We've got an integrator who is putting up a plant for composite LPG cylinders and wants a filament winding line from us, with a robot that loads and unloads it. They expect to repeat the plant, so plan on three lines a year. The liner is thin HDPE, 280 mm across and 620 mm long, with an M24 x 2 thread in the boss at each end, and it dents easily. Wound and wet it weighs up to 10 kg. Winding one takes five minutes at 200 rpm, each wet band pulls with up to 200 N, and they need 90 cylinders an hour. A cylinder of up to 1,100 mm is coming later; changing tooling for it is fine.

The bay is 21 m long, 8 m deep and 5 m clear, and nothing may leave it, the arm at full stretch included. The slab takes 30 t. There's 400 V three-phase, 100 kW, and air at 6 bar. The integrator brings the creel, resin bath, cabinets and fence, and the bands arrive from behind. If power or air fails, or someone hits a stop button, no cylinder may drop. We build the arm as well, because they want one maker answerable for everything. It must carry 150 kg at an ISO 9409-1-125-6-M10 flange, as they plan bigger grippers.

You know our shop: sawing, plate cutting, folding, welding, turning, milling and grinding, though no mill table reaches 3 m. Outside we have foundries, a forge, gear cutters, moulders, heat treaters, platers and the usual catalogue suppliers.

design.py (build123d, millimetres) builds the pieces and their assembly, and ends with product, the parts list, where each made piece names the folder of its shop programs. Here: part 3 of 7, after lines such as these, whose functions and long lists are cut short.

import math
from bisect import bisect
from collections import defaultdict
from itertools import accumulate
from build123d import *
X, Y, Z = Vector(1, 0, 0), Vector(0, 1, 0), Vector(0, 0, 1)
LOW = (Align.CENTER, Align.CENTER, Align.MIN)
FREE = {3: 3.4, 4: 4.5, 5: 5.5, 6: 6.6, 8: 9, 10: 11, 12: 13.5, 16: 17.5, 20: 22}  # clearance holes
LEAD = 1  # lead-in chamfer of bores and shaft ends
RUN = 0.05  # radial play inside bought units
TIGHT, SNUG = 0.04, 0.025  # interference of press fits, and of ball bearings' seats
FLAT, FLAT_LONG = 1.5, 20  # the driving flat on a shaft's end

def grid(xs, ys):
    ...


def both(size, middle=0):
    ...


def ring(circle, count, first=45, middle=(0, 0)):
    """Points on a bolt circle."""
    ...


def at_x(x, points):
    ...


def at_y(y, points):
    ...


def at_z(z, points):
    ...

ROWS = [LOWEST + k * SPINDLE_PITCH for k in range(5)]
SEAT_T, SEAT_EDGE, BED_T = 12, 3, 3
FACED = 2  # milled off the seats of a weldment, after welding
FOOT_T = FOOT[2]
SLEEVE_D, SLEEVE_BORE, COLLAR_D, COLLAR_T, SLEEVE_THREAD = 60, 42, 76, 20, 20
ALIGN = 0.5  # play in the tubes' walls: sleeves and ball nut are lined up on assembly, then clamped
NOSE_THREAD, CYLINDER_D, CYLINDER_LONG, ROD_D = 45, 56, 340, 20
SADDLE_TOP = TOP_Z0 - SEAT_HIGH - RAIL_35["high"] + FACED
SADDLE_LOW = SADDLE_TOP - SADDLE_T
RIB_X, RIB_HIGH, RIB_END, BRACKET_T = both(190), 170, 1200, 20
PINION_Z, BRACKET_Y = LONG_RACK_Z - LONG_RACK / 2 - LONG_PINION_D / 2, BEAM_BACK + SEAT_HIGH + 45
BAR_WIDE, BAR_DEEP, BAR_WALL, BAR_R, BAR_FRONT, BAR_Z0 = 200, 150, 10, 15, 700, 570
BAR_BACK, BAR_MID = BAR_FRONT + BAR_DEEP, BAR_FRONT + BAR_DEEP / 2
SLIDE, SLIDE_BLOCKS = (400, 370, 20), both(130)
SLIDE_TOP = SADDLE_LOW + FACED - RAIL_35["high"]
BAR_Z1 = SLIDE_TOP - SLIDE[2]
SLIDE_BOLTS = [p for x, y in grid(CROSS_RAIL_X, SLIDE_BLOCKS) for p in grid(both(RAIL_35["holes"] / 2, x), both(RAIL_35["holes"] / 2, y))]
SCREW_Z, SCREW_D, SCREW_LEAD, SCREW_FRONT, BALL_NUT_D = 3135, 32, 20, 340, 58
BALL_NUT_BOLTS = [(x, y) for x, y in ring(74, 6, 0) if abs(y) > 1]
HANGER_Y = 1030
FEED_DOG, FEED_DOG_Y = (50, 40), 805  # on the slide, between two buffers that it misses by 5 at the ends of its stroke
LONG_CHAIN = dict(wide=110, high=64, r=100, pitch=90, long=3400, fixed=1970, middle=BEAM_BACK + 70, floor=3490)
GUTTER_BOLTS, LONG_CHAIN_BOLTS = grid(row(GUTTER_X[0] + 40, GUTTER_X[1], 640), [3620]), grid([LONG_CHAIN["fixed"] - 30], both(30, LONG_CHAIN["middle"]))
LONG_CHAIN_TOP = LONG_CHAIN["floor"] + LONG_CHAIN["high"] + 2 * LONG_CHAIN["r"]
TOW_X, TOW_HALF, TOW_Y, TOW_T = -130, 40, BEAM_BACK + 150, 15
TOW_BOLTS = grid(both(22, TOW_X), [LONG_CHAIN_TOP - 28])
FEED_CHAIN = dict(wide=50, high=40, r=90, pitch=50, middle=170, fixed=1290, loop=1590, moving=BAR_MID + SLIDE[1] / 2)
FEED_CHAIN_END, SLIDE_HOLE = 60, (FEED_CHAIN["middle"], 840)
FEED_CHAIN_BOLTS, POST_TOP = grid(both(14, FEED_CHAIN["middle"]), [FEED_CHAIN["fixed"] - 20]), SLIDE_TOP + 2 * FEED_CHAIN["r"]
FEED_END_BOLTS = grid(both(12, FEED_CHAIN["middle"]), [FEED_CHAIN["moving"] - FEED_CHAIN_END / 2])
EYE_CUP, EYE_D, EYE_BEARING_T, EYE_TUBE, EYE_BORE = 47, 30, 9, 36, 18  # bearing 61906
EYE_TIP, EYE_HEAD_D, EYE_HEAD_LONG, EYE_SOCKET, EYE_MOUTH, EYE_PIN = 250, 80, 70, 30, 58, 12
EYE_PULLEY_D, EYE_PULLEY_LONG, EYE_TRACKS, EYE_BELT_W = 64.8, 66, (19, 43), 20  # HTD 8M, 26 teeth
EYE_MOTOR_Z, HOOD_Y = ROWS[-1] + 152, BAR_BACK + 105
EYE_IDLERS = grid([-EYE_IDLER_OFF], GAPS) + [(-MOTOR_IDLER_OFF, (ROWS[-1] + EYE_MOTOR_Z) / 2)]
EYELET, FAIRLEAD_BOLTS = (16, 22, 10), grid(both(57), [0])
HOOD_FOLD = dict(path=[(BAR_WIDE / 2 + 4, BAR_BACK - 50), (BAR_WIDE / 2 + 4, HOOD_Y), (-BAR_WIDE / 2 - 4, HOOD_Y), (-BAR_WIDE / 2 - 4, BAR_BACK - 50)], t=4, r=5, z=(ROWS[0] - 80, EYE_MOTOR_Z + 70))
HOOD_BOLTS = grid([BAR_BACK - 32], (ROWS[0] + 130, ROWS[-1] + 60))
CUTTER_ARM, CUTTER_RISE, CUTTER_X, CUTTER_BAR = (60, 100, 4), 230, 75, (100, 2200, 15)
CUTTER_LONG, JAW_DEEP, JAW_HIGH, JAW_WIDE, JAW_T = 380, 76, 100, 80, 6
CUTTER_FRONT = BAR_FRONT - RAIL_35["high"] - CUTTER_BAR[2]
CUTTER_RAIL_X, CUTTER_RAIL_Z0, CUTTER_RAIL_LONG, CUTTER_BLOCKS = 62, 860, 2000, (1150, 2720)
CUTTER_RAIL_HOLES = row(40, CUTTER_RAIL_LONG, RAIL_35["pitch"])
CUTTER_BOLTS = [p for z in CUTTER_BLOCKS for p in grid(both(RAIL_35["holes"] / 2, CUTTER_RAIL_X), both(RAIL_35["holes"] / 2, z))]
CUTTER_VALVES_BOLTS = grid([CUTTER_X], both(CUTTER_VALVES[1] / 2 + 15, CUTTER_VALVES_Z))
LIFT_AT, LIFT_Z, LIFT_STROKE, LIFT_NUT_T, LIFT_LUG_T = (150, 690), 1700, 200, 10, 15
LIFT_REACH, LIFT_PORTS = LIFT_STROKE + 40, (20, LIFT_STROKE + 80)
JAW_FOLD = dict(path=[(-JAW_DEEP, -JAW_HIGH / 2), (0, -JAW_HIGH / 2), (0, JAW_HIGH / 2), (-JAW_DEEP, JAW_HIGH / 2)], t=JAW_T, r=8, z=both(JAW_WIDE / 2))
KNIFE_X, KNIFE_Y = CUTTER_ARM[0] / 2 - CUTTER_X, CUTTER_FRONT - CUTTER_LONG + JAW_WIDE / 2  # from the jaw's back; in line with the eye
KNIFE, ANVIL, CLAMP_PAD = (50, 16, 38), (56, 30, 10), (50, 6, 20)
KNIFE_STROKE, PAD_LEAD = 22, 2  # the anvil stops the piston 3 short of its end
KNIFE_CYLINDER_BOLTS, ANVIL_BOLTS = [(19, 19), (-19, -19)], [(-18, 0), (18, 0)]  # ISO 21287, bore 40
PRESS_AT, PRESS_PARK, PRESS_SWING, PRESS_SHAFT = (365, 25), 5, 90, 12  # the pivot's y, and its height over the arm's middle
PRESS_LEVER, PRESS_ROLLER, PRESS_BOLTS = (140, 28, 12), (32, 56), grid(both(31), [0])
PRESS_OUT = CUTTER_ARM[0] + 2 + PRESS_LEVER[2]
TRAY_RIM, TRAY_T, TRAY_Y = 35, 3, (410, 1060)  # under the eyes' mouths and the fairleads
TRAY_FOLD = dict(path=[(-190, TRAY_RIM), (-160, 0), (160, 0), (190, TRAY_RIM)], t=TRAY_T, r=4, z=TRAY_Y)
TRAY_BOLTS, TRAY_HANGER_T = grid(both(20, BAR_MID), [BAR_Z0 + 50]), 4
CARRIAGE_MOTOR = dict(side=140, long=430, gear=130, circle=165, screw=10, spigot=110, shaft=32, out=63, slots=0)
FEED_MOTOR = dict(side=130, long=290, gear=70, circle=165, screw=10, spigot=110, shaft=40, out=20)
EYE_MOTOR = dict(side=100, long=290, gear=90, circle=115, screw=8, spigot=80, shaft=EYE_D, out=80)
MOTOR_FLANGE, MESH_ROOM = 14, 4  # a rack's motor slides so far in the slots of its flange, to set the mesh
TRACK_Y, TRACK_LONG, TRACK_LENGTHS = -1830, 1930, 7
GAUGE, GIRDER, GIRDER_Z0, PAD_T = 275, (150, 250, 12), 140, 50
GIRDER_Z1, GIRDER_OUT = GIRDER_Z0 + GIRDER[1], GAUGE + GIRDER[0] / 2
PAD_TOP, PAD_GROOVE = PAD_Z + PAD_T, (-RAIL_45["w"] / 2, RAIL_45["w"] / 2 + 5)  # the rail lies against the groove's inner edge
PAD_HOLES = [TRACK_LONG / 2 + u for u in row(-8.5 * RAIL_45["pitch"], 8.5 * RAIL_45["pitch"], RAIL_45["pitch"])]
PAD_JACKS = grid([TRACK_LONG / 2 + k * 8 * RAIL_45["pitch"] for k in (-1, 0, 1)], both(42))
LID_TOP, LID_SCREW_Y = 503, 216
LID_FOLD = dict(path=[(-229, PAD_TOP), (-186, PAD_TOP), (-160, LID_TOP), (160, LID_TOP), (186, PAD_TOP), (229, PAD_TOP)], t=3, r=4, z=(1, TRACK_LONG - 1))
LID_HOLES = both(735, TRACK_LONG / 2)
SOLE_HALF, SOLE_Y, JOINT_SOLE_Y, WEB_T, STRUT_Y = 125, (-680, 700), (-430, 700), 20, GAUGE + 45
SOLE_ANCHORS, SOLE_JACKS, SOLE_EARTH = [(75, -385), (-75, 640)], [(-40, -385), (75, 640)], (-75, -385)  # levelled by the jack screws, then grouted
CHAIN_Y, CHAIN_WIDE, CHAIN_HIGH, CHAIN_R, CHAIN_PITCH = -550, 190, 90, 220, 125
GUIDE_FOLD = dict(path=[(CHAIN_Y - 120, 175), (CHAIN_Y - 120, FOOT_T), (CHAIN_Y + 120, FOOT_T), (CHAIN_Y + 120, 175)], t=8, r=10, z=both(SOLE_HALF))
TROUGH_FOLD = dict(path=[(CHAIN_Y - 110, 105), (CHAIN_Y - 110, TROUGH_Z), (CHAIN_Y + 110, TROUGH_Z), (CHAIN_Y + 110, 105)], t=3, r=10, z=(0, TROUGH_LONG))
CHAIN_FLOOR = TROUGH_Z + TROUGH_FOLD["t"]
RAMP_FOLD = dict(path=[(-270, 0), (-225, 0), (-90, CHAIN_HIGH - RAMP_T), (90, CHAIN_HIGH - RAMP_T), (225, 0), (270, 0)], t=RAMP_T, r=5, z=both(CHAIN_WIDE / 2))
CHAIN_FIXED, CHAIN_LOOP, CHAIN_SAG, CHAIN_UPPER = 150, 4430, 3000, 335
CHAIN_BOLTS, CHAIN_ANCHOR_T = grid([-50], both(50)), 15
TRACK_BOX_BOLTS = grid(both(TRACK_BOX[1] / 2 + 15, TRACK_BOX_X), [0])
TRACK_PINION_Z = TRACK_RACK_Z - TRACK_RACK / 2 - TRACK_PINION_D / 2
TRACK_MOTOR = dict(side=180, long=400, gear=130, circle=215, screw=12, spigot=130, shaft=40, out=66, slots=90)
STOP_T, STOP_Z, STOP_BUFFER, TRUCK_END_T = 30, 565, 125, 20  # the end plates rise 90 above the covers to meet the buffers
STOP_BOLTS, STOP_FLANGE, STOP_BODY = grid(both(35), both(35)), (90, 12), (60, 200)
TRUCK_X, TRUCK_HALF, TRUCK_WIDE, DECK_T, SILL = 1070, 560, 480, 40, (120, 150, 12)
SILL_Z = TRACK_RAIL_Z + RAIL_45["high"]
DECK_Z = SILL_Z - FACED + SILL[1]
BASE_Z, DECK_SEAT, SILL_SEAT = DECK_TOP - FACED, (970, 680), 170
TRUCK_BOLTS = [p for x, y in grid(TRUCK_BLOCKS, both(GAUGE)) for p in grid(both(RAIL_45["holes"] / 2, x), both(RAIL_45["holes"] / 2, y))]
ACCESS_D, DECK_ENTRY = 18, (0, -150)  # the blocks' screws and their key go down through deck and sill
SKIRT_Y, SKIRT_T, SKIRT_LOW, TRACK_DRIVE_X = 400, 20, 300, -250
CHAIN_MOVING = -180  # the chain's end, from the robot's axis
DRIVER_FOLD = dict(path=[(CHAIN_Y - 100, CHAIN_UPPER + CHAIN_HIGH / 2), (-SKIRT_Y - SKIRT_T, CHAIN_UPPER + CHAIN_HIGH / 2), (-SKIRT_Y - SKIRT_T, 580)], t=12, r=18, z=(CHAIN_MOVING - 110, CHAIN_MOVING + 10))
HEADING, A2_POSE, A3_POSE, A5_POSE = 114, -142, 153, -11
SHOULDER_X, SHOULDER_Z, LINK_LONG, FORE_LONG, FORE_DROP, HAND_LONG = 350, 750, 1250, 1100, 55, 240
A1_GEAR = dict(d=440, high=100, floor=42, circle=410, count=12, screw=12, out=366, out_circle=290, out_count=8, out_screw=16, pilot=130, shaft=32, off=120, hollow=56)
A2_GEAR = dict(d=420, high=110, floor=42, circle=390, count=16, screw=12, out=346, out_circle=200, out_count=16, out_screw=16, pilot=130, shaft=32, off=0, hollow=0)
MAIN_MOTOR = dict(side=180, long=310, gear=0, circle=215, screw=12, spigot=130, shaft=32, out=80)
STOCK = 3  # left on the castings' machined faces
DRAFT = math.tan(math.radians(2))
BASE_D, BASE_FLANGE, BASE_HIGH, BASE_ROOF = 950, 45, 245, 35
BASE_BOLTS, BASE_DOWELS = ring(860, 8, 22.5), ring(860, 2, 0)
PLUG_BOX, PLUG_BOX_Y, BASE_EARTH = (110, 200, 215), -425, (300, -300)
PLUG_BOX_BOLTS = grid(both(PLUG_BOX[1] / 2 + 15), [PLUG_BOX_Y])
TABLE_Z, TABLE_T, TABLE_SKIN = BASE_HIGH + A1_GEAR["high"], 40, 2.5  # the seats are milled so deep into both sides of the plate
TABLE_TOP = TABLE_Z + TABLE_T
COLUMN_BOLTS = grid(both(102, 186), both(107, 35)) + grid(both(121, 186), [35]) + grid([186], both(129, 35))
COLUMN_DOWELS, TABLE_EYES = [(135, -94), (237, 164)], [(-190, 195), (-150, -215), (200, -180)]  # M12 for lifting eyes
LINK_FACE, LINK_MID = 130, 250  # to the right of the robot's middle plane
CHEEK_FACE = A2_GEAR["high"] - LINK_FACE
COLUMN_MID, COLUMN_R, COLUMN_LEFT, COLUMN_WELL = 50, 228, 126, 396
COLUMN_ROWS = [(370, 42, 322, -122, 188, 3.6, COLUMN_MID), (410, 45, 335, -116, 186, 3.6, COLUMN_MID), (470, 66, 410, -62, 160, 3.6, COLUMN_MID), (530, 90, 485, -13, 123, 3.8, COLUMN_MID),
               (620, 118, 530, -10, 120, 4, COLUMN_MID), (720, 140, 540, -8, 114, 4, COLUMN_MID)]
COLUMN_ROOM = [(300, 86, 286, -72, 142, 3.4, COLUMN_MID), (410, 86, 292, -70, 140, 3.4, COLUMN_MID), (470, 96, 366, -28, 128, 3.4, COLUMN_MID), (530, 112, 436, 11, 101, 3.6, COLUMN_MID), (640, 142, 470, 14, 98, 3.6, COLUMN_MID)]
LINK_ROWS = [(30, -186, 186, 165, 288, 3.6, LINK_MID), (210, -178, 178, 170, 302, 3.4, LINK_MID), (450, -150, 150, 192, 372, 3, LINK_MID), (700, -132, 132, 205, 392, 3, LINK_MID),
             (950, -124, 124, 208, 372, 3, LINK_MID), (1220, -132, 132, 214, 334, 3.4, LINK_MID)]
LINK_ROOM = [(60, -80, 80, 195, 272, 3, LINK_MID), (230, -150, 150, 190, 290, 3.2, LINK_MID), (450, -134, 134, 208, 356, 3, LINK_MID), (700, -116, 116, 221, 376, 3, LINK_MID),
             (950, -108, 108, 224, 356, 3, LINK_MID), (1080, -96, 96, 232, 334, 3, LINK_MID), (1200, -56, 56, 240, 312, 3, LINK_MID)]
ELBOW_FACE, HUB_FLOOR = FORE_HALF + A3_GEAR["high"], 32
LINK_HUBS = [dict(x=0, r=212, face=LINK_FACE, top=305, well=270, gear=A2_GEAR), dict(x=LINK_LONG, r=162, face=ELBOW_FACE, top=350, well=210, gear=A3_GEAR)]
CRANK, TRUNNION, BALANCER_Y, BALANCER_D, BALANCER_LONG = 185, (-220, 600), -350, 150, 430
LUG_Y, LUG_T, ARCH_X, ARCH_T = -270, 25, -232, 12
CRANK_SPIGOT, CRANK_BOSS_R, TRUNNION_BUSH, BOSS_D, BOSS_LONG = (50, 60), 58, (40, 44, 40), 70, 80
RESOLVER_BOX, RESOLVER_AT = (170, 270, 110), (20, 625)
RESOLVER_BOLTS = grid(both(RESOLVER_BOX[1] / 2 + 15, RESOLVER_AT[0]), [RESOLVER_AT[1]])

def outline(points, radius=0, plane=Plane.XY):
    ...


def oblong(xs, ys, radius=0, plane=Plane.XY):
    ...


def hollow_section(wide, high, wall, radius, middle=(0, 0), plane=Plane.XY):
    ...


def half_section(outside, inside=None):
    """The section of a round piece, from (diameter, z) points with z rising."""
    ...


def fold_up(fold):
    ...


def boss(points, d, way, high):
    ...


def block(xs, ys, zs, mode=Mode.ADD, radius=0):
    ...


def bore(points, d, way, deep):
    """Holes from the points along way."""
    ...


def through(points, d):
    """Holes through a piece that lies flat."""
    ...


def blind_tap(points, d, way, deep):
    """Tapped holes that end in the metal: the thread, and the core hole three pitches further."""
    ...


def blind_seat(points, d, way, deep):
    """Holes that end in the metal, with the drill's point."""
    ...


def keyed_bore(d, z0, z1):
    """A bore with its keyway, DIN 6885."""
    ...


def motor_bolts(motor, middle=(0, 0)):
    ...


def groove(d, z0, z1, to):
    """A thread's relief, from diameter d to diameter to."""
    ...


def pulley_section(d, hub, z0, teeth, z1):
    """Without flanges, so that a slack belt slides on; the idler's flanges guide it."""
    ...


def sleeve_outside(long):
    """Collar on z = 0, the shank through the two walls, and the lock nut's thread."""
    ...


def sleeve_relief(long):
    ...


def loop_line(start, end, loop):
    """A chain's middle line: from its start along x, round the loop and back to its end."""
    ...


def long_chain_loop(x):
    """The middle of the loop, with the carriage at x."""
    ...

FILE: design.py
def make_carriage_chain(x):
    """In (x, z) of the gantry, with a lug at its fixed end."""
    wide, high, fixed, floor = (LONG_CHAIN[size] for size in ("wide", "high", "fixed", "floor"))
    with BuildPart() as p:
        add(chain_links(loop_line((fixed, floor + high / 2), (x + TOW_X, LONG_CHAIN_TOP - high / 2), long_chain_loop(x)), wide, high, LONG_CHAIN["pitch"]))
        block((fixed - 50, fixed + 20), (floor, floor + 8), both(wide / 2 - 1))
        bore([(u, floor, LONG_CHAIN["middle"] - v) for u, v in LONG_CHAIN_BOLTS], FREE[6], Y, 8)
    return p.part


def make_carriage_chain_end():
    """Straddles the chain's last link."""
    middle, half = LONG_CHAIN["middle"], LONG_CHAIN["wide"] / 2 + 0.5
    with BuildPart() as p:
        block(both(TOW_HALF, TOW_X), (middle - half - 6, TOW_Y), (LONG_CHAIN_TOP - 55, LONG_CHAIN_TOP + 7))
        block(both(TOW_HALF, TOW_X), both(half, middle), (LONG_CHAIN_TOP - 55, LONG_CHAIN_TOP + 1), Mode.SUBTRACT)
        bore(at_y(TOW_Y, TOW_BOLTS), 8, -Y, 20)
    return p.part


def make_feed_chain():
    """In (y, z) of the carriage, with a lug at its fixed end."""
    wide, high, fixed = (FEED_CHAIN[size] for size in ("wide", "high", "fixed"))
    with BuildPart() as p:
        add(chain_links(loop_line((fixed, POST_TOP + high / 2), (FEED_CHAIN["moving"] + 0.5, SLIDE_TOP + high / 2), FEED_CHAIN["loop"]), wide, high, FEED_CHAIN["pitch"]))
        block((fixed - 40, fixed + 10), (POST_TOP, POST_TOP + 6), both(wide / 2 - 1))
        bore([(y, POST_TOP, x - FEED_CHAIN["middle"]) for x, y in FEED_CHAIN_BOLTS], FREE[6], Y, 6)
    return p.part


def make_feed_chain_end():
    ys, half = (FEED_CHAIN["moving"] - FEED_CHAIN_END, FEED_CHAIN["moving"]), FEED_CHAIN["wide"] / 2
    with BuildPart() as p:
        block(both(half, FEED_CHAIN["middle"]), ys, (0, FEED_CHAIN["high"]))
        block(both(half - 5, FEED_CHAIN["middle"]), ys, (6, FEED_CHAIN["high"]), Mode.SUBTRACT)
        through(FEED_END_BOLTS, FREE[6])
    return p.part


def make_saddle_rib():
    y0, y1 = BRACKET_Y, RIB_END
    with BuildPart() as p:
        extrude(outline([(y0, 0), (y1, 0), (y1, 40), (y0 + 200, RIB_HIGH), (y0, RIB_HIGH)]), BRACKET_T)
    return p.part


def motor_plate(motor, half, z0, z1, z):
    with BuildPart() as p:
        extrude(oblong(both(half), (z0, z1)), BRACKET_T)
        through([(0, z)], motor["spigot"] + (MESH_ROOM if "slots" in motor else 0.5))
        through(motor_bolts(motor, (0, z)), motor["screw"])
    return p.part


def make_pinion_bracket():
    return motor_plate(CARRIAGE_MOTOR, RIB_X[1] - BRACKET_T / 2, SADDLE_TOP, round(PINION_Z) + 85, PINION_Z)


def make_feed_hanger():
    return motor_plate(FEED_MOTOR, 110, SCREW_Z - 80, SADDLE_LOW, SCREW_Z)


def make_cross_slide():
    with BuildPart() as p:
        extrude(oblong(both(SLIDE[0] / 2), both(SLIDE[1] / 2), 12), SLIDE[2])
        through(SLIDE_BOLTS, FREE[8])
        through([(x, y - BAR_MID) for x, y in FEED_END_BOLTS], 6)
        through([(0, -20)], 40)  # vent
        through([(SLIDE_HOLE[0], SLIDE_HOLE[1] - BAR_MID)], 34)  # cable way
    return p.part


def make_feed_dog():
    with BuildPart() as p:
        block(both(FEED_DOG[0] / 2), (0, FEED_DOG[1]), (0, BRACKET_T))
    return p.part


def make_eye_bar():
    with BuildPart() as p:
        extrude(hollow_section(BAR_WIDE, BAR_DEEP, BAR_WALL, BAR_R, (0, BAR_MID), Plane.XY.offset(BAR_Z0)), BAR_Z1 - BAR_Z0)
        bore(at_y(BAR_FRONT, grid([0], ROWS)), SLEEVE_D + ALIGN, Y, BAR_DEEP)
        bore([(0, BAR_FRONT, SCREW_Z)], BALL_NUT_D + ALIGN, Y, BAR_DEEP)
        bore(at_y(BAR_BACK, [(x, SCREW_Z + z) for x, z in BALL_NUT_BOLTS]), 8, -Y, BAR_WALL)
        bore(at_y(BAR_FRONT, [(CUTTER_RAIL_X, CUTTER_RAIL_Z0 + z) for z in CUTTER_RAIL_HOLES]), 8, Y, BAR_WALL)
        bore(at_y(BAR_BACK, EYE_IDLERS), 12, -Y, BAR_WALL)
        bore(at_x(-BAR_WIDE / 2, HOOD_BOLTS + TRAY_BOLTS), 8, X, BAR_WALL)
        bore(at_x(BAR_WIDE / 2, HOOD_BOLTS + TRAY_BOLTS), 8, -X, BAR_WALL)
    return p.part


def make_drip_tray():
    with BuildPart() as p:
        fold_up(TRAY_FOLD)
    return p.part


def make_tray_end():
    with BuildPart() as p:
        extrude(outline(TRAY_FOLD["path"]), TRAY_T, dir=Z)
    return p.part


def make_tray_hanger():
    with BuildPart() as p:
        extrude(oblong(both(35, BAR_MID), (BAR_Z0, TRAY_BOLTS[0][1] + 15)), TRAY_HANGER_T)
        through(TRAY_BOLTS, FREE[8])
    return p.part


def make_fairlead():
    """Two upright and two level rollers in a frame on z = 0; they are drawn as one with it."""
    with BuildPart() as p:
        block(both(68), both(40), (0, 18), radius=6)
        block(both(40), both(40), (18, 76))
        block(both(32), both(32), (18, 76), Mode.SUBTRACT)
        boss([(x, -35, 32) for x in both(18)], 24, Y, 70)
        boss([(-35, y, 60) for y in both(15)], 24, X, 70)
        bore([(0, 0, 0)], EYE_D + 4, Z, 18)
        bore(at_z(0, FAIRLEAD_BOLTS), 8, Z, 18)
    return p.part


def make_eye_hood():
    with BuildPart() as p:
        fold_up(HOOD_FOLD)
        bore(at_y(HOOD_Y, grid([0], ROWS)), EYE_D + 10, -Y, HOOD_FOLD["t"])
        bore(at_y(HOOD_Y, [(x, z + v) for z in ROWS for x, v in FAIRLEAD_BOLTS]), FREE[8], -Y, HOOD_FOLD["t"])
        bore([(0, HOOD_Y, EYE_MOTOR_Z)], EYE_MOTOR["spigot"] + 0.5, -Y, HOOD_FOLD["t"])
        bore(at_y(HOOD_Y, motor_bolts(EYE_MOTOR, (0, EYE_MOTOR_Z))), FREE[EYE_MOTOR["screw"]], -Y, HOOD_FOLD["t"])
        bore(at_x(-BAR_WIDE, HOOD_BOLTS), FREE[8], X, 2 * BAR_WIDE)
    return p.part


def make_ball_screw():
    """From the motor's flange along z."""
    with BuildPart() as p:
        long = HANGER_Y + BRACKET_T - SCREW_FRONT
        revolve(half_section([(25, -40), (25, FEED_MOTOR["out"]), (SCREW_D, FEED_MOTOR["out"]), (SCREW_D, long - 2), (SCREW_D - 4, long)]), Axis.Z)
    return p.part


def make_feed_motor_shaft():
    with BuildPart() as p:
        boss([(0, 0, -80)], FEED_MOTOR["shaft"], Z, 80 + FEED_MOTOR["out"])
        bore([(0, 0, FEED_MOTOR["out"])], 25 - TIGHT, -Z, 62)
    return p.part


def make_ball_nut():
    with BuildPart() as p:
        revolve(half_section([(92, -15), (92, 0), (BALL_NUT_D - 0.05, 0), (BALL_NUT_D - 0.05, 56)], [(SCREW_D + 2 * RUN, -15), (SCREW_D + 2 * RUN, 56)]), Axis.Z)
        through(BALL_NUT_BOLTS, FREE[8])
    return p.part


EYE_REAR, EYE_SEAT = BAR_DEEP + SLEEVE_THREAD, EYE_CUP - SNUG
EYE_HOUSING = (sleeve_outside(BAR_DEEP), [(EYE_CUP + LEAD, -COLLAR_T), (EYE_SEAT, LEAD / 2 - COLLAR_T), (EYE_SEAT, EYE_BEARING_T - COLLAR_T), (SLEEVE_BORE, EYE_BEARING_T - COLLAR_T),
                                          (SLEEVE_BORE, EYE_REAR - EYE_BEARING_T), (EYE_SEAT, EYE_REAR - EYE_BEARING_T), (EYE_SEAT, EYE_REAR - LEAD / 2), (EYE_CUP + LEAD, EYE_REAR)])
EYE_FRONT, EYE_END = EYE_HEAD_LONG - EYE_SOCKET - EYE_TIP, HOOD_Y - BAR_FRONT + 15
EYE_SHAFT = ([(EYE_TUBE - 2 * LEAD, EYE_FRONT), (EYE_TUBE - 0.04, EYE_FRONT + LEAD), (EYE_TUBE - 0.04, -COLLAR_T), (EYE_D, -COLLAR_T), (EYE_D, EYE_END - LEAD), (EYE_D - 2 * LEAD, EYE_END)],
             [(EYELET[1], EYE_FRONT), (EYELET[1], EYE_FRONT + EYELET[2]), (EYE_BORE, EYE_FRONT + EYELET[2]), (EYE_BORE, EYE_END - EYELET[2]), (EYELET[1], EYE_END - EYELET[2]), (EYELET[1], EYE_END)])
EYE_HEAD = ([(EYE_HEAD_D - 6, 0), (EYE_HEAD_D, 3), (EYE_HEAD_D, 40), (56, 48), (56, EYE_HEAD_LONG - LEAD), (56 - 2 * LEAD, EYE_HEAD_LONG)],
            [(EYE_MOUTH + 6, 0), (EYE_MOUTH, 3), (EYE_MOUTH, 28), (24, 36), (24, EYE_HEAD_LONG - EYE_SOCKET), (EYE_TUBE, EYE_HEAD_LONG - EYE_SOCKET), (EYE_TUBE, EYE_HEAD_LONG - LEAD), (EYE_TUBE + 2 * LEAD, EYE_HEAD_LONG)])
EYE_PIN_Z, EYE_SET_Z = 16, 58


def make_eye_housing():
    with BuildPart() as p:
        revolve(half_section(*EYE_HOUSING), Axis.Z)
        groove(*sleeve_relief(BAR_DEEP), SLEEVE_D + 2)
    return p.part


def make_eye_shaft():
    with BuildPart() as p:
        revolve(half_section(*EYE_SHAFT), Axis.Z)
    return p.part


def make_eyelet():
    bore_d, outer, long = EYELET
    with BuildPart() as p:
        revolve(half_section([(outer - RUN, 0), (outer - RUN, long)], [(bore_d, 0), (bore_d, long)]), Axis.Z)
        fillet([edge for edge in p.edges().filter_by(GeomType.CIRCLE) if edge.radius < bore_d / 2 + 0.1], 2)
    return p.part


def make_eye_head():
    with BuildPart() as p:
        revolve(half_section(*EYE_HEAD), Axis.Z)
        bore([(-EYE_HEAD_D / 2, 0, EYE_PIN_Z)], EYE_PIN, X, EYE_HEAD_D)
        bore([(0, 28, EYE_SET_Z)], 8, -Y, 28)
    return p.part


def make_dowel(d, long):
    with BuildPart() as p:
        revolve(half_section([(d - 1, 0), (d, 1), (d, long - 1), (d - 1, long)]), Axis.Z)
    return p.part


def make_diamond_pin(d, shank, long):
    """Its lower half is a g6 head, relieved to two lands that face along x."""
    head, wide, narrow = d - 0.02, 2 * d / 3, 5 * d / 12
    with BuildPart() as p:
        revolve(half_section([(d - 1, 0), (head, 1), (head, long / 2), (shank, long / 2), (shank, long - 1), (d - 1, long)]), Axis.Z)
        for side in both(1):
            extrude(outline([(0, narrow * side), (-wide, 0), (-wide, d * side), (wide, d * side), (wide, 0)]), long / 2, dir=Z, mode=Mode.SUBTRACT)
    return p.part


def make_eye_pulley(keyed=False):
    with BuildPart() as p:
        revolve(pulley_section(EYE_PULLEY_D, 46, 1, EYE_TRACKS[0] - 3, EYE_PULLEY_LONG), Axis.Z)
        boss([(0, 0, 0)], 35, Z, 1)
        if keyed:
            keyed_bore(EYE_D, 0, EYE_PULLEY_LONG)
        else:
            through([(0, 0)], EYE_D)
        bore([(0, 23, 9)], 6, -Y, 23)
    return p.part


# The cut unit. Its bar comes down beside the five bands, the carriage swings them into the jaws, and each knife cuts on its anvil while a pad holds the end.
# The cross feed then brings the arms over the new liners, and each arm's roller swings down and presses the held band on until it is overwound.
def make_cutter_bar():
    with BuildPart() as p:
        extrude(oblong(both(CUTTER_BAR[0] / 2, CUTTER_X), both(CUTTER_BAR[1] / 2, ROWS[2] + CUTTER_RISE), 6), CUTTER_BAR[2])
        through(CUTTER_BOLTS, FREE[8])
        through(CUTTER_VALVES_BOLTS, 8)
    return p.part


def make_lift_bracket():
    x, y = LIFT_AT
    with BuildPart() as p:
        extrude(oblong((BAR_WIDE / 2, x + 45), (y - 40, BAR_FRONT + 85), 4), LIFT_NUT_T)
        through([LIFT_AT], NOSE_THREAD + ALIGN)
    return p.part


def make_lift_lug():
    (x, y), side, back = LIFT_AT, CUTTER_X + CUTTER_BAR[0] / 2, CUTTER_FRONT + CUTTER_BAR[2]
    with BuildPart() as p:
        extrude(outline([(side, CUTTER_FRONT), (x + 25, CUTTER_FRONT), (x + 25, y + 25), (x - 25, y + 25), (BAR_WIDE / 2 + 2, back + 20), (BAR_WIDE / 2 + 2, back), (side, back)]), LIFT_LUG_T)
        through([LIFT_AT], FREE[16])
    return p.part


def make_lift_cylinder():
    """Its nose goes through the bracket up to z = 0."""
    with BuildPart() as p:
        revolve(half_section([(NOSE_THREAD, -2 * LIFT_NUT_T), (NOSE_THREAD, 0), (CYLINDER_D + 4, 0), (CYLINDER_D + 4, 40), (CYLINDER_D - 2, 40), (CYLINDER_D - 2, LIFT_STROKE + 60), (CYLINDER_D + 4, LIFT_STROKE + 60), (CYLINDER_D + 4, LIFT_STROKE + 100)]), Axis.Z)
        boss(at_x(0, grid([0], LIFT_PORTS)), 20, X, 45)
        bore([(0, 0, -2 * LIFT_NUT_T)], ROD_D + 2 * RUN, Z, LIFT_STROKE + 80)
    return p.part


def make_lift_rod():
    with BuildPart() as p:
        revolve(half_section([(16, -LIFT_REACH - 38), (16, -LIFT_REACH), (ROD_D, -LIFT_REACH), (ROD_D, 60)]), Axis.Z)
    return p.part


def make_cutter_arm():
    z, half = CUTTER_FRONT - PRESS_AT[0], CUTTER_ARM[0] / 2
    with BuildPart() as p:
        extrude(hollow_section(*CUTTER_ARM, 2 * CUTTER_ARM[2]), CUTTER_LONG)
        bore([(half, PRESS_AT[1], z)], PRESS_SHAFT + 2, -X, 2 * half)
        bore([(half, PRESS_AT[1] + v, z + u) for u, v in PRESS_BOLTS], 6, -X, CUTTER_ARM[2])
    return p.part


def make_press_drive():
    """Its flange lies on z = 0, and the shaft points along z."""
    with BuildPart() as p:
        block(both(38), both(25), (-8, 0), radius=5)
        boss([(0, 0, 0)], 50, -Z, 70)
        bore([(0, 0, 0)], PRESS_SHAFT + 2 * RUN, -Z, 55)
        bore(at_z(0, PRESS_BOLTS), FREE[6], -Z, 8)
    return p.part


def make_press_shaft():
    with BuildPart() as p:
        boss([(0, 0, -55)], PRESS_SHAFT - 0.02, Z, 55 + PRESS_OUT)
        block((-PRESS_SHAFT, FLAT - PRESS_SHAFT / 2), both(PRESS_SHAFT), (PRESS_OUT - PRESS_LEVER[2], PRESS_OUT), Mode.SUBTRACT)
    return p.part


def make_press_lever():
    long, wide, thick = PRESS_LEVER
    with BuildPart() as p:
        with BuildSketch():
            with Locations((long / 2, 0)):
                SlotCenterToCenter(long, wide)
        extrude(amount=thick)
        through([(0, 0)], PRESS_SHAFT)
        through([(long, 0)], 8)
        bore([(-wide / 2, 0, thick / 2)], 6, X, wide / 2)
    return p.part


def make_press_roller():
    """With its stud, drawn as one."""
    d, long = PRESS_ROLLER
    with BuildPart() as p:
        revolve(half_section([(8, -10), (8, 0), (14, 0), (14, 2), (d, 2), (d, long), (d - 4, long + 2)]), Axis.Z)
    return p.part


def make_cutter_jaw():
    with BuildPart() as p:
        fold_up(JAW_FOLD)
        bore([(KNIFE_X, JAW_HIGH / 2, 0)], 14, -Y, JAW_T)
        bore([(KNIFE_X + x, JAW_HIGH / 2, -y) for x, y in KNIFE_CYLINDER_BOLTS], 5, -Y, JAW_T)
        bore([(KNIFE_X + x, -JAW_HIGH / 2, -y) for x, y in ANVIL_BOLTS], FREE[6], Y, JAW_T)
    return p.part


def make_clamp_pad():
    with BuildPart() as p:
        Box(*CLAMP_PAD, align=LOW)
    return p.part


KNIFE_BEVEL = 45


def make_knife():
    """Lies flat, with its edge on the x axis."""
    wide, thick, high = KNIFE
    with BuildPart() as p:
        extrude(outline([(0, 0), (high, 0), (high, thick), (thick / math.tan(math.radians(KNIFE_BEVEL)), thick)], plane=Plane.YZ), wide / 2, both=True)
        blind_tap([(0, high, thick / 2)], 8, -Y, 14)
    return p.part


def make_anvil():
    with BuildPart() as p:
        extrude(oblong(both(ANVIL[0] / 2), both(ANVIL[1] / 2), 3), ANVIL[2])
        through(ANVIL_BOLTS, 6)
    return p.part


KNIFE_CYLINDER_HIGH = 70
KNIFE_TOP = JAW_T + ANVIL[2] + KNIFE_STROKE + KNIFE[2] - JAW_HIGH  # from the cylinder's face


def make_knife_cylinder():
    with BuildPart() as p:
        block(both(27), both(27), (0, KNIFE_CYLINDER_HIGH), radius=6)
        boss([(0, 0, 12), (0, 0, KNIFE_CYLINDER_HIGH - 12)], 14, X, 40)
        bore([(0, 0, 0)], 12 + 2 * RUN, Z, 60)
        through(KNIFE_CYLINDER_BOLTS, FREE[5])
    return p.part


def make_knife_rod():
    with BuildPart() as p:
        revolve(half_section([(8, KNIFE_TOP - 11), (8, KNIFE_TOP), (12, KNIFE_TOP), (12, 60)]), Axis.Z)
    return p.part


# ======== Floor track: sections lie in (y, z) of the track and run along its x

def make_track_girder():
    with BuildPart() as p:
        extrude(hollow_section(*GIRDER, 1.5 * GIRDER[2]), TRACK_LONG)
        bore([(0, GIRDER[1] / 2, z) for z in PAD_HOLES], 12, -Y, GIRDER[2])
    return p.part


def make_rail_pad():
    """Lies on z = 0 along x. Drawn for the rear girder; the front one is the same piece turned round."""
    with BuildPart() as p:
        block((0, TRACK_LONG), both(GIRDER[0] / 2), (0, PAD_T))
        block((0, TRACK_LONG), PAD_GROOVE, (PAD_T - SEAT_EDGE, PAD_T), Mode.SUBTRACT)
        through(grid(PAD_HOLES, [0]), FREE[12])
        through(PAD_JACKS, 12)
        blind_tap(at_z(PAD_T, grid(LID_HOLES, [LID_SCREW_Y - GAUGE])), 6, -Z, 16)
        blind_tap(at_y(GIRDER[0] / 2, grid(PAD_HOLES, [PAD_T / 2])), 10, -Y, 22)
    return p.part


def make_track_cover():
    with BuildPart() as p:
        fold_up(LID_FOLD)
        bore([(y, PAD_TOP, z) for y, z in grid(both(LID_SCREW_Y), LID_HOLES)], FREE[6], Y, LID_FOLD["t"])
    return p.part


def sole(across):
    with BuildPart() as p:
        extrude(oblong(both(SOLE_HALF), across, 15), FOOT_T)
        through(SOLE_ANCHORS, FREE[20])
        through(SOLE_JACKS, 16)
        through([SOLE_EARTH], 8)
    return p.part


def make_track_sole():
    return sole(SOLE_Y)


def make_joint_sole():
    return sole(JOINT_SOLE_Y)


def make_foot_strut():
    with BuildPart() as p:
        extrude(outline([(SOLE_HALF - 45, FOOT_T), (SOLE_HALF - 5, FOOT_T), (WEB_T / 2 + 45, GIRDER_Z0), (WEB_T / 2 + 5, GIRDER_Z0)]), WEB_T)
    return p.part


def make_track_web():
    with BuildPart() as p:
        extrude(outline([(-425, FOOT_T), (-330, FOOT_T), (-270, 90), (-210, FOOT_T), (210, FOOT_T), (270, 90), (330, FOOT_T), (500, FOOT_T), (GIRDER_OUT, GIRDER_Z0), (-GIRDER_OUT, GIRDER_Z0)]), WEB_T)
    return p.part


def make_chain_guide():
    with BuildPart() as p:
        fold_up(GUIDE_FOLD)
    return p.part

def make_chain_trough():
    with BuildPart() as p:
        fold_up(TROUGH_FOLD)
    return p.part


def make_chain_ramp():
    with BuildPart() as p:
        fold_up(RAMP_FOLD)
    return p.part


def make_chain_anchor():
    with BuildPart() as p:
        extrude(oblong((TRACK_BOX_BOLTS[0][0] - 20, -4), both(80), 8), CHAIN_ANCHOR_T)
        through(CHAIN_BOLTS, 10)
        through(TRACK_BOX_BOLTS, 8)
    return p.part


def make_chain_driver():
    with BuildPart() as p:
        fold_up(DRIVER_FOLD)
        bore([(CHAIN_Y + y, CHAIN_UPPER + CHAIN_HIGH / 2, CHAIN_MOVING + x) for x, y in CHAIN_BOLTS], 10, Y, DRIVER_FOLD["t"])
    return p.part


def chain_line():
    """The chain's middle line in (x, z), from its fixed end round the loop to the carriage."""
    low = CHAIN_FLOOR + CHAIN_HIGH / 2
    top = low + 2 * CHAIN_R
    with BuildLine() as line:
        Line((CHAIN_FIXED, low), (CHAIN_LOOP, low))
        ThreePointArc((CHAIN_LOOP, low), (CHAIN_LOOP + CHAIN_R, low + CHAIN_R), (CHAIN_LOOP, top))
        middle = ((CHAIN_LOOP + CHAIN_SAG) / 2, (top + CHAIN_UPPER) / 2)
        TangentArc((CHAIN_LOOP, top), middle, tangent=(-1, 0))
        TangentArc((CHAIN_SAG, CHAIN_UPPER), middle, tangent=(1, 0))
        Line((CHAIN_SAG, CHAIN_UPPER), (TRUCK_X + CHAIN_MOVING, CHAIN_UPPER))
    return line.wire()


def chain_links(line, wide, high, pitch):
    """Two bands of links along a line, with a pair of cross bars at every second link."""
    band, bar, count = round(wide / 10.5), round(high / 9), round(line.length / pitch)
    places = [Pos(line @ u) * Rot(0, 0, math.degrees(math.atan2((line % u).Y, (line % u).X))) for u in (k / count / 2 for k in range(2, 2 * count - 1))]
    with BuildSketch() as side:
        trace(line, high)
        with Locations(*[joint * Pos(0, y) for joint in places[::2] for y in both(high / 2)]):
            Rectangle(1.4 * bar, 5 * bar, mode=Mode.SUBTRACT)
    with BuildPart() as p:
        for z in (-wide / 2, wide / 2 - band):
            extrude(Pos(0, 0, z) * side.sketch, band, dir=Z)
        with Locations(*[link * Pos(0, y) for link in places[1::4] for y in both(high / 2 - bar)]):
            Box(0.56 * pitch, bar, wide - 2)
    return p.part


def make_cable_chain():
    """With a lug at each end."""
    with BuildPart() as p:
        add(chain_links(chain_line(), CHAIN_WIDE, CHAIN_HIGH, CHAIN_PITCH))
        for x, y in ((CHAIN_FIXED, CHAIN_FLOOR + CHAIN_ANCHOR_T), (TRUCK_X + CHAIN_MOVING, CHAIN_UPPER + CHAIN_HIGH / 2 - 8)):
            block((x - 90, x + 30), (y, y + 8), both(CHAIN_WIDE / 2 - 1))
            bore([(x + u, y, v) for u, v in CHAIN_BOLTS], FREE[10], Y, 8)
    return p.part


def make_track_end():
    with BuildPart() as p:
        extrude(outline([(-GIRDER_OUT, GIRDER_Z0), (GIRDER_OUT, GIRDER_Z0), (GIRDER_OUT, PAD_TOP), (200, PAD_TOP), (50, STOP_Z + 25), (-50, STOP_Z + 25), (-200, PAD_TOP), (-GIRDER_OUT, PAD_TOP)], 8), STOP_T)
        through(grid(both(GAUGE), [GIRDER_Z0 + GIRDER[1] / 2]), 50)  # vents
    return p.part


def make_track_buffer():
    """Its flange lies on z = 0."""
    (side, thick), (d, long) = STOP_FLANGE, STOP_BODY
    with BuildPart() as p:
        revolve(half_section([(d, -long), (d, thick), (25, thick), (25, STOP_BUFFER - 12), (50, STOP_BUFFER - 12), (50, STOP_BUFFER)]), Axis.Z)
        block(both(side / 2), both(side / 2), (0, thick), radius=8)
        through(STOP_BOLTS, FREE[10])
    return p.part


def deck_seat():
    return seat((0, 0, DECK_T - FACED), Z, DECK_SEAT[0], FACED, DECK_SEAT[1])


def make_truck_deck():
    with BuildPart() as p:
        extrude(oblong(both(TRUCK_HALF + TRUCK_END_T), both(TRUCK_WIDE), 60), DECK_T)
        machine([deck_seat()])
        through(TRUCK_BOLTS, ACCESS_D)
        through(BASE_BOLTS, 20)
        through(BASE_DOWELS, 16)
        through([DECK_ENTRY], 30)  # cable way
    return p.part


def make_truck_sill():
    bolts = [(y - GAUGE, x) for x, y in TRUCK_BOLTS if y > 0]
    with BuildPart() as p:
        extrude(hollow_section(*SILL, 1.5 * SILL[2]), TRUCK_HALF, both=True)
        for end in both(TRUCK_HALF - SILL_SEAT / 2):
            block(both(SILL[0] / 2), (-SILL[1] / 2, FACED - SILL[1] / 2), both(SILL_SEAT / 2, end), Mode.SUBTRACT)
        bore(at_y(-SILL[1] / 2, bolts), FREE[10], Y, SILL[2])
        bore(at_y(SILL[1] / 2, bolts), ACCESS_D, -Y, SILL[2])
    return p.part


def make_truck_end():
    with BuildPart() as p:
        extrude(outline([(-SKIRT_Y + 50, SILL_Z + 15), (SKIRT_Y - 50, SILL_Z + 15), (SKIRT_Y + SKIRT_T, DECK_Z - 50), (SKIRT_Y + SKIRT_T, DECK_Z), (-SKIRT_Y - SKIRT_T, DECK_Z), (-SKIRT_Y - SKIRT_T, DECK_Z - 50)]), TRUCK_END_T)
        through([(0, STOP_Z)], STOP_BODY[0] + 1)
        through([(y, STOP_Z + z) for y, z in STOP_BOLTS], 10)
    return p.part


def make_front_skirt():
    with BuildPart() as p:
        extrude(outline([(-TRUCK_HALF, SKIRT_LOW), (-TRUCK_HALF + 130, SKIRT_LOW), (-TRUCK_HALF + 200, 440), (160, 440), (260, SKIRT_LOW + 20), (TRUCK_HALF, SKIRT_LOW + 20), (TRUCK_HALF, DECK_Z), (-TRUCK_HALF, DECK_Z)]), SKIRT_T)
        through(grid((-400, 0, 300, 440), [560]), 60)
    return p.part


def make_rear_skirt():
    with BuildPart() as p:
        extrude(outline([(-TRUCK_HALF, 480), (TRACK_DRIVE_X - 120, 230), (TRACK_DRIVE_X + 120, 230), (TRACK_DRIVE_X + 300, 480), (TRUCK_HALF, 480), (TRUCK_HALF, DECK_Z), (-TRUCK_HALF, DECK_Z)]), SKIRT_T)
        through([(TRACK_DRIVE_X, TRACK_PINION_Z)], TRACK_MOTOR["spigot"] + MESH_ROOM)
        through(motor_bolts(TRACK_MOTOR, (TRACK_DRIVE_X, TRACK_PINION_Z)), TRACK_MOTOR["screw"])
        through([(0, 560)], 60)
    return p.part


# ======== Robot: sculpted bodies

def section(x, y0, y1, z0, z1, n, mid):
    """The outline across X at x, widest at height mid; n: 2 an ellipse, 4 nearly square. Both halves lean in from mid, for draft."""
    y, half, edges = (y0 + y1) / 2, (y1 - y0) / 2, []
    for high in (z1 - mid, z0 - mid):
        lean = 1.5 * DRAFT * abs(high)
        turns = [k * math.pi / 400 for k in range(401)]
        rise = [abs(math.sin(t)) ** (2 / n) if 0 < k < 400 else 0 for k, t in enumerate(turns)]
        fine = [Vector(x, y + (half - lean * r) * math.copysign(abs(math.cos(t)) ** (2 / n), math.cos(t)), mid + high * r) for t, r in zip(turns, rise)]
        run = [0, *accumulate((b - a).length for a, b in zip(fine, fine[1:]))]
        spots = [(bisect(run, s := run[-1] * k / 12) - 1, s) for k in range(1, 12)]
        points = [fine[0], *(fine[i] + (fine[i + 1] - fine[i]) * ((s - run[i]) / (run[i + 1] - run[i])) for i, s in spots), fine[-1]]
        ways = [Vector(0, -lean, way * high).normalized() * (run[-1] / 12) for way in (1, -1)]
        edges.append(Edge.make_spline(points, ways, parameters=list(range(13)), scale=False))
    return Wire(edges)


def sculpt(rows, count=16):
    """A smooth solid along X, lofted at even steps on curves that pass through the rows and never overshoot them."""
    steps = [b[0] - a[0] for a, b in zip(rows, rows[1:])]
    rates = [[(v - u) / h for u, v in zip(a, b)] for a, b, h in zip(rows, rows[1:], steps)]
    slopes = [rates[0], *([2 * p * q / (p + q) if p * q > 0 else 0 for p, q in zip(a, b)] for a, b in zip(rates, rates[1:])), rates[-1]]
    wires = []
    for i in range(count):
        x = rows[0][0] + i * sum(steps) / (count - 1)
        k = min(bisect([r[0] for r in rows], x) - 1, len(steps) - 1)
        t, h = (x - rows[k][0]) / steps[k], steps[k]
        wires.append(section(*[(1 + 2 * t) * (1 - t) ** 2 * a + t * (1 - t) ** 2 * h * p + t * t * (3 - 2 * t) * b + t * t * (t - 1) * h * q for a, b, p, q in zip(rows[k], rows[k + 1], slopes[k], slopes[k + 1])]))
    return Solid.make_loft(wires)


def drum(x, y, r, z0, mid, z1, edge=6):
    """A hub along z, drafted both ways from the parting."""
    low, high = 2 * (r - (mid - z0) * DRAFT), 2 * (r - (z1 - mid) * DRAFT)
    with BuildPart() as p:
        revolve(half_section([(low - 2 * edge, z0), (low, z0 + edge), (2 * r, mid), (high, z1 - edge), (high - 2 * edge, z1)]), Axis.Z)
    return Pos(x, y, 0) * p.part


def gable(x, way, mid):
    """Cuts a lofted body's end at x with draft to both sides of the parting."""
    with BuildPart() as p:
        extrude(outline([(x, mid), (x - way * 6, mid + 300), (x + way * 200, mid + 300), (x + way * 200, mid - 300), (x - way * 6, mid - 300)], plane=Plane.XZ), 800, both=True)
    return p.part


def seat(at, way, d, deep=STOCK + 1, inner=0):
    """A machined face or bore: its floor lies at the point, and all within d is cut away along way."""
    return dict(at=Vector(at), way=way, d=d, deep=deep, inner=inner)


def machine(seats):
    for s in seats:
        with BuildSketch(Plane(s["at"], z_dir=s["way"])) as sketch:
            Circle(s["d"] / 2)
            if s["inner"]:
                Circle(s["inner"] / 2, mode=Mode.SUBTRACT)
        extrude(sketch.sketch, s["deep"], dir=s["way"], mode=Mode.SUBTRACT)


def case_bolts(gear, middle=(0, 0)):
    return ring(gear["circle"], gear["count"], 180 / gear["count"], middle)


def out_bolts(gear, middle=(0, 0)):
    return ring(gear["out_circle"], gear["out_count"], 180 / gear["out_count"], middle)


def out_pilot(gear):
    return round(gear["out_circle"] * 0.05) * 10


# ---- Base

BASE_UNDER = BASE_HIGH - BASE_ROOF
BASE_SEATS = [seat((0, 0, 0), -Z, BASE_D + 10, inner=690), seat((0, 0, BASE_UNDER), -Z, 340, STOCK + 1, 110), seat((0, 0, BASE_HIGH), Z, 450, inner=110), seat((0, 0, BASE_FLANGE), Z, BASE_D + 10, STOCK + 1, 720),
              seat((0, 0, BASE_UNDER - 2), Z, out_pilot(A1_GEAR), BASE_ROOF + 2)]


def base_shapes():
    """The outer body, and the core, whose prints stand out above and below."""
    top, under = BASE_HIGH + STOCK, BASE_UNDER - STOCK
    with BuildPart() as outer:
        with BuildSketch(Plane.XZ):
            with BuildLine():
                Polyline((0, top), (0, -STOCK), (BASE_D / 2, -STOCK), (BASE_D / 2 - 2, BASE_FLANGE + STOCK), (368, BASE_FLANGE + STOCK), (364, BASE_FLANGE - 2), (352, BASE_FLANGE - 2))
                RadiusArc((352, BASE_FLANGE - 2), (290, 190), -420)
                RadiusArc((290, 190), (212, top - 8), -95)
                Polyline((212, top - 8), (206, top), (0, top))
            make_face()
        revolve(axis=Axis.Z)
    with BuildPart() as core:
        with BuildSketch(Plane.XZ):
            with BuildLine():
                Polyline((0, -60), (0, top + 40), (62, top + 40), (66, under), (160, under), (166, under + 8), (205, under + 8))
                RadiusArc((205, under + 8), (268, 176), 80)
                RadiusArc((268, 176), (330, 24), 420)
                Polyline((330, 24), (340, 6), (366, 6), (372, -STOCK), (366, -60), (0, -60))
            make_face()
        revolve(axis=Axis.Z)
    return outer.part, core.part


def make_robot_base():
    outer, core = base_shapes()
    with BuildPart() as p:
        add(outer)
        add(core, mode=Mode.SUBTRACT)
        machine(BASE_SEATS)
        bore(at_z(BASE_FLANGE, BASE_BOLTS), FREE[20], -Z, BASE_FLANGE)
        bore(at_z(BASE_FLANGE, BASE_DOWELS), 16, -Z, BASE_FLANGE)
        bore(at_z(BASE_HIGH, out_bolts(A1_GEAR)), FREE[16], -Z, BASE_ROOF)
        blind_tap(at_z(BASE_FLANGE, PLUG_BOX_BOLTS + [BASE_EARTH]), 8, -Z, 20)
        bore([(0, -BASE_D / 2, 110)], 50, Y, 250)  # cable way from the plug box
    return p.part


# ---- Turntable and rotating column

A1_MOTOR_AT = (-A1_GEAR["off"], 0)
COLUMN_SINK = 17
COLUMN_FOOT, COLUMN_FOOT_D, TABLE_PLATE = (182, 33), 390, TABLE_T + 2 * TABLE_SKIN
TABLE_FACES = [seat((0, 0, TABLE_SKIN), -Z, A1_GEAR["d"] + 6, TABLE_SKIN)] + [seat((*at, TABLE_SKIN + TABLE_T), Z, d, TABLE_SKIN) for at, d in ((COLUMN_FOOT, COLUMN_FOOT_D), (A1_MOTOR_AT, 252))]
TABLE_SEATS = [seat((*A1_MOTOR_AT, -1), Z, MAIN_MOTOR["spigot"], TABLE_PLATE + 1)] + [seat((x, y, TABLE_SKIN + COLUMN_SINK), -Z, 26, TABLE_SKIN + COLUMN_SINK) for x, y in COLUMN_BOLTS]


def make_turntable():
    with BuildPart() as p:
        extrude(outline([(ARCH_X - 60, LUG_Y - 12), (-120, LUG_Y - 12), (-60, -232), (170, -232), (345, -90), (345, 170), (150, 232), (ARCH_X - 25, 232), (ARCH_X - 25, -170), (ARCH_X - 60, -215)], 25), TABLE_PLATE)
        machine(TABLE_FACES + TABLE_SEATS)
        through(COLUMN_BOLTS, FREE[16])
        through(COLUMN_DOWELS, 10)
        through(TABLE_EYES, 12)
        through(motor_bolts(MAIN_MOTOR, A1_MOTOR_AT), MAIN_MOTOR["screw"])
        through(case_bolts(A1_GEAR), A1_GEAR["screw"])
        through([(0, 0)], 50)  # the cables come up through the middle
    return p.part


def make_balancer_lug():
    with BuildPart() as p:
        with BuildSketch():
            with Locations(TRUNNION):
                Circle(58)
            Polygon((TRUNNION[0] - 62, TABLE_TOP + TABLE_SKIN), (TRUNNION[0] + 95, TABLE_TOP + TABLE_SKIN), (TRUNNION[0] + 58, TRUNNION[1]), (TRUNNION[0] - 58, TRUNNION[1]), align=None)
        extrude(amount=LUG_T)
        through([TRUNNION], BOSS_D + 0.4)
    return p.part


def make_trunnion_boss():
    with BuildPart() as p:
        Cylinder(BOSS_D / 2, BOSS_LONG, align=LOW)
        through([(0, 0)], TRUNNION_BUSH[1])
    return p.part


def make_resolver_arch():
    y0, y1, foot, top = -180, 200, TABLE_TOP + TABLE_SKIN, RESOLVER_AT[1] + 60
    with BuildPart() as p:
        extrude(outline([(y0, foot), (-60, foot), (-10, 520), (110, 520), (130, foot), (y1, foot), (y1, top), (y0 + 20, top)]), ARCH_T)
        through(RESOLVER_BOLTS, 8)
    return p.part


# The column's own x is the robot's height, its y points forward and its z to the left.
SHOULDER = (SHOULDER_Z, SHOULDER_X)
COLUMN_FLOOR = CHEEK_FACE + TABLE_T
COLUMN_SEATS = [seat((TABLE_TOP, *COLUMN_FOOT), -X, COLUMN_FOOT_D, 6, 170), seat((*SHOULDER, CHEEK_FACE), -Z, 2 * COLUMN_R + 2), seat((*SHOULDER, COLUMN_FLOOR), Z, 262), seat((*SHOULDER, COLUMN_LEFT), Z, 2 * COLUMN_R - 6, inner=COLUMN_WELL - 16),
                seat((*SHOULDER, COLUMN_FLOOR + 1), -Z, A2_GEAR["pilot"], TABLE_T + 1)]


def column_shapes():
    """The outer body, and the two cores: one hollows its foot, and one the motor's well."""
    with BuildPart() as outer:
        add(sculpt(COLUMN_ROWS))
        add(gable(TABLE_TOP - 5.5, -1, COLUMN_MID), mode=Mode.SUBTRACT)
        add(drum(*SHOULDER, COLUMN_R, CHEEK_FACE - STOCK, COLUMN_MID, COLUMN_LEFT + STOCK, 4))
    with BuildPart() as foot:
        add(sculpt(COLUMN_ROOM, 12))
        add(gable(COLUMN_ROOM[0][0] + 10, -1, COLUMN_MID), mode=Mode.SUBTRACT)
        bore([(*SHOULDER, -100)], COLUMN_WELL + 44, Z, 300)
    return outer.part, [foot.part, drum(*SHOULDER, COLUMN_WELL / 2, COLUMN_FLOOR + STOCK, COLUMN_MID, COLUMN_LEFT + 50, 8)]


def make_rotating_column():
    outer, cores = column_shapes()
    with BuildPart() as p:
        add(outer)
        add(cores, mode=Mode.SUBTRACT)
        machine(COLUMN_SEATS)
        blind_tap(at_x(TABLE_TOP, COLUMN_BOLTS), 16, X, 27)
        blind_seat(at_x(TABLE_TOP, COLUMN_DOWELS), 10, X, 19)
        blind_tap(at_z(CHEEK_FACE, case_bolts(A2_GEAR, SHOULDER)), 12, Z, 26)
        bore(at_z(COLUMN_FLOOR, motor_bolts(MAIN_MOTOR, SHOULDER)), 12, -Z, TABLE_T)
    return p.part


# ---- Link arm: x runs from A2 to A3, y points back and z to the right

LINK_SEATS = [s for h in LINK_HUBS for s in (seat((h["x"], 0, h["face"]), -Z, 2 * h["r"]), seat((h["x"], 0, h["top"]), Z, 2 * h["r"] - 8, inner=h["well"] - 20),
                                              seat((h["x"], 0, h["face"] + HUB_FLOOR), Z, h["gear"]["out_circle"] + 28), seat((h["x"], 0, h["face"] + HUB_FLOOR + 1), -Z, out_pilot(h["gear"]), HUB_FLOOR + 1))]
CRANK_FLOOR = LINK_HUBS[0]["top"] - CRANK_SPIGOT[1]
CRANK_SEATS = [seat((0, CRANK, LINK_HUBS[0]["top"]), Z, 2 * CRANK_BOSS_R + 4), seat((0, CRANK, CRANK_FLOOR), Z, CRANK_SPIGOT[0], CRANK_SPIGOT[1])]


def cap_bolts(hub):
    return ring(hub["well"] + 32, 6, 0, (hub["x"], 0))


def link_shapes():
    """The outer body, and the cores, whose prints stand in the two hubs and in the crank's boss."""
    with BuildPart() as outer:
        add(sculpt(LINK_ROWS))
        for h in LINK_HUBS:
            add(drum(h["x"], 0, h["r"], h["face"] - STOCK, LINK_MID, h["top"] + STOCK))
        add(drum(0, CRANK, CRANK_BOSS_R, CRANK_FLOOR - 55, LINK_MID, LINK_HUBS[0]["top"] + STOCK - 0.5))
    with BuildPart() as core:
        add(sculpt(LINK_ROOM))
        for h in LINK_HUBS:
            bore([(h["x"], 0, h["face"])], h["well"] - 10, Z, HUB_FLOOR + STOCK)  # the hub keeps its whole floor under the screw heads
            add(drum(h["x"], 0, h["well"] / 2, h["face"] + HUB_FLOOR + STOCK, LINK_MID, h["top"] + 45, 3))
        add(drum(0, CRANK, CRANK_SPIGOT[0] / 2 - STOCK, CRANK_FLOOR + STOCK, LINK_MID + 10, LINK_HUBS[0]["top"] + 45, 3))
    return outer.part, core.part


def make_link_arm():
    outer, core = link_shapes()
    with BuildPart() as p:
        add(outer)
        add(core, mode=Mode.SUBTRACT)
        machine(LINK_SEATS + CRANK_SEATS)
        for h in LINK_HUBS:
            bore(at_z(h["face"], out_bolts(h["gear"], (h["x"], 0))), FREE[16], Z, HUB_FLOOR)
            blind_tap(at_z(h["top"], cap_bolts(h)), 6, -Z, 12)
        blind_tap([(0, CRANK, CRANK_FLOOR)], 12, -Z, 24)
    return p.part


def hub_cap(hub):
    with BuildPart() as p:
        Cylinder(hub["well"] / 2 + 23, 3, align=LOW)
        through([(x - hub["x"], y) for x, y in cap_bolts(hub)], FREE[6])
    return p.part


def make_shoulder_cap():
    return hub_cap(LINK_HUBS[0])


def make_elbow_cap():
    return hub_cap(LINK_HUBS[1])


# The pin is drawn on to the floor of its seat by a screw right through it, and tapers to the journal without a step.
CRANK_PIN_END = -BALANCER_Y + TRUNNION_BUSH[2] / 2 + 0.2 - LINK_HUBS[0]["top"]
CRANK_FIT, JOURNAL_D, JOURNAL_Z = CRANK_SPIGOT[0] - 0.02, TRUNNION_BUSH[0] - 0.05, CRANK_PIN_END - TRUNNION_BUSH[2] - 0.4
CRANK_PIN = [(CRANK_FIT - 2 * LEAD, -CRANK_SPIGOT[1]), (CRANK_FIT, LEAD - CRANK_SPIGOT[1]), (CRANK_FIT, JOURNAL_Z - 15), (JOURNAL_D, JOURNAL_Z), (JOURNAL_D, CRANK_PIN_END - LEAD),
             (JOURNAL_D - 2 * LEAD, CRANK_PIN_END)]


def make_crank_pin():
    with BuildPart() as p:
        revolve(half_section(CRANK_PIN), Axis.Z)
        through([(0, 0)], FREE[12])
    return p.part


def make_end_washer():
    with BuildPart() as p:
        Cylinder(27, 6, align=LOW)
        through([(0, 0)], FREE[12])
    return p.part


A2_LEAN = math.radians(-90 - A2_POSE)
CRANK_AT = (SHOULDER_X - CRANK * math.cos(A2_LEAN), SHOULDER_Z - CRANK * math.sin(A2_LEAN))
BALANCER_REACH = math.dist(CRANK_AT, TRUNNION)
TRUNNION_END = LUG_Y + BOSS_LONG + 0.2 - BALANCER_Y
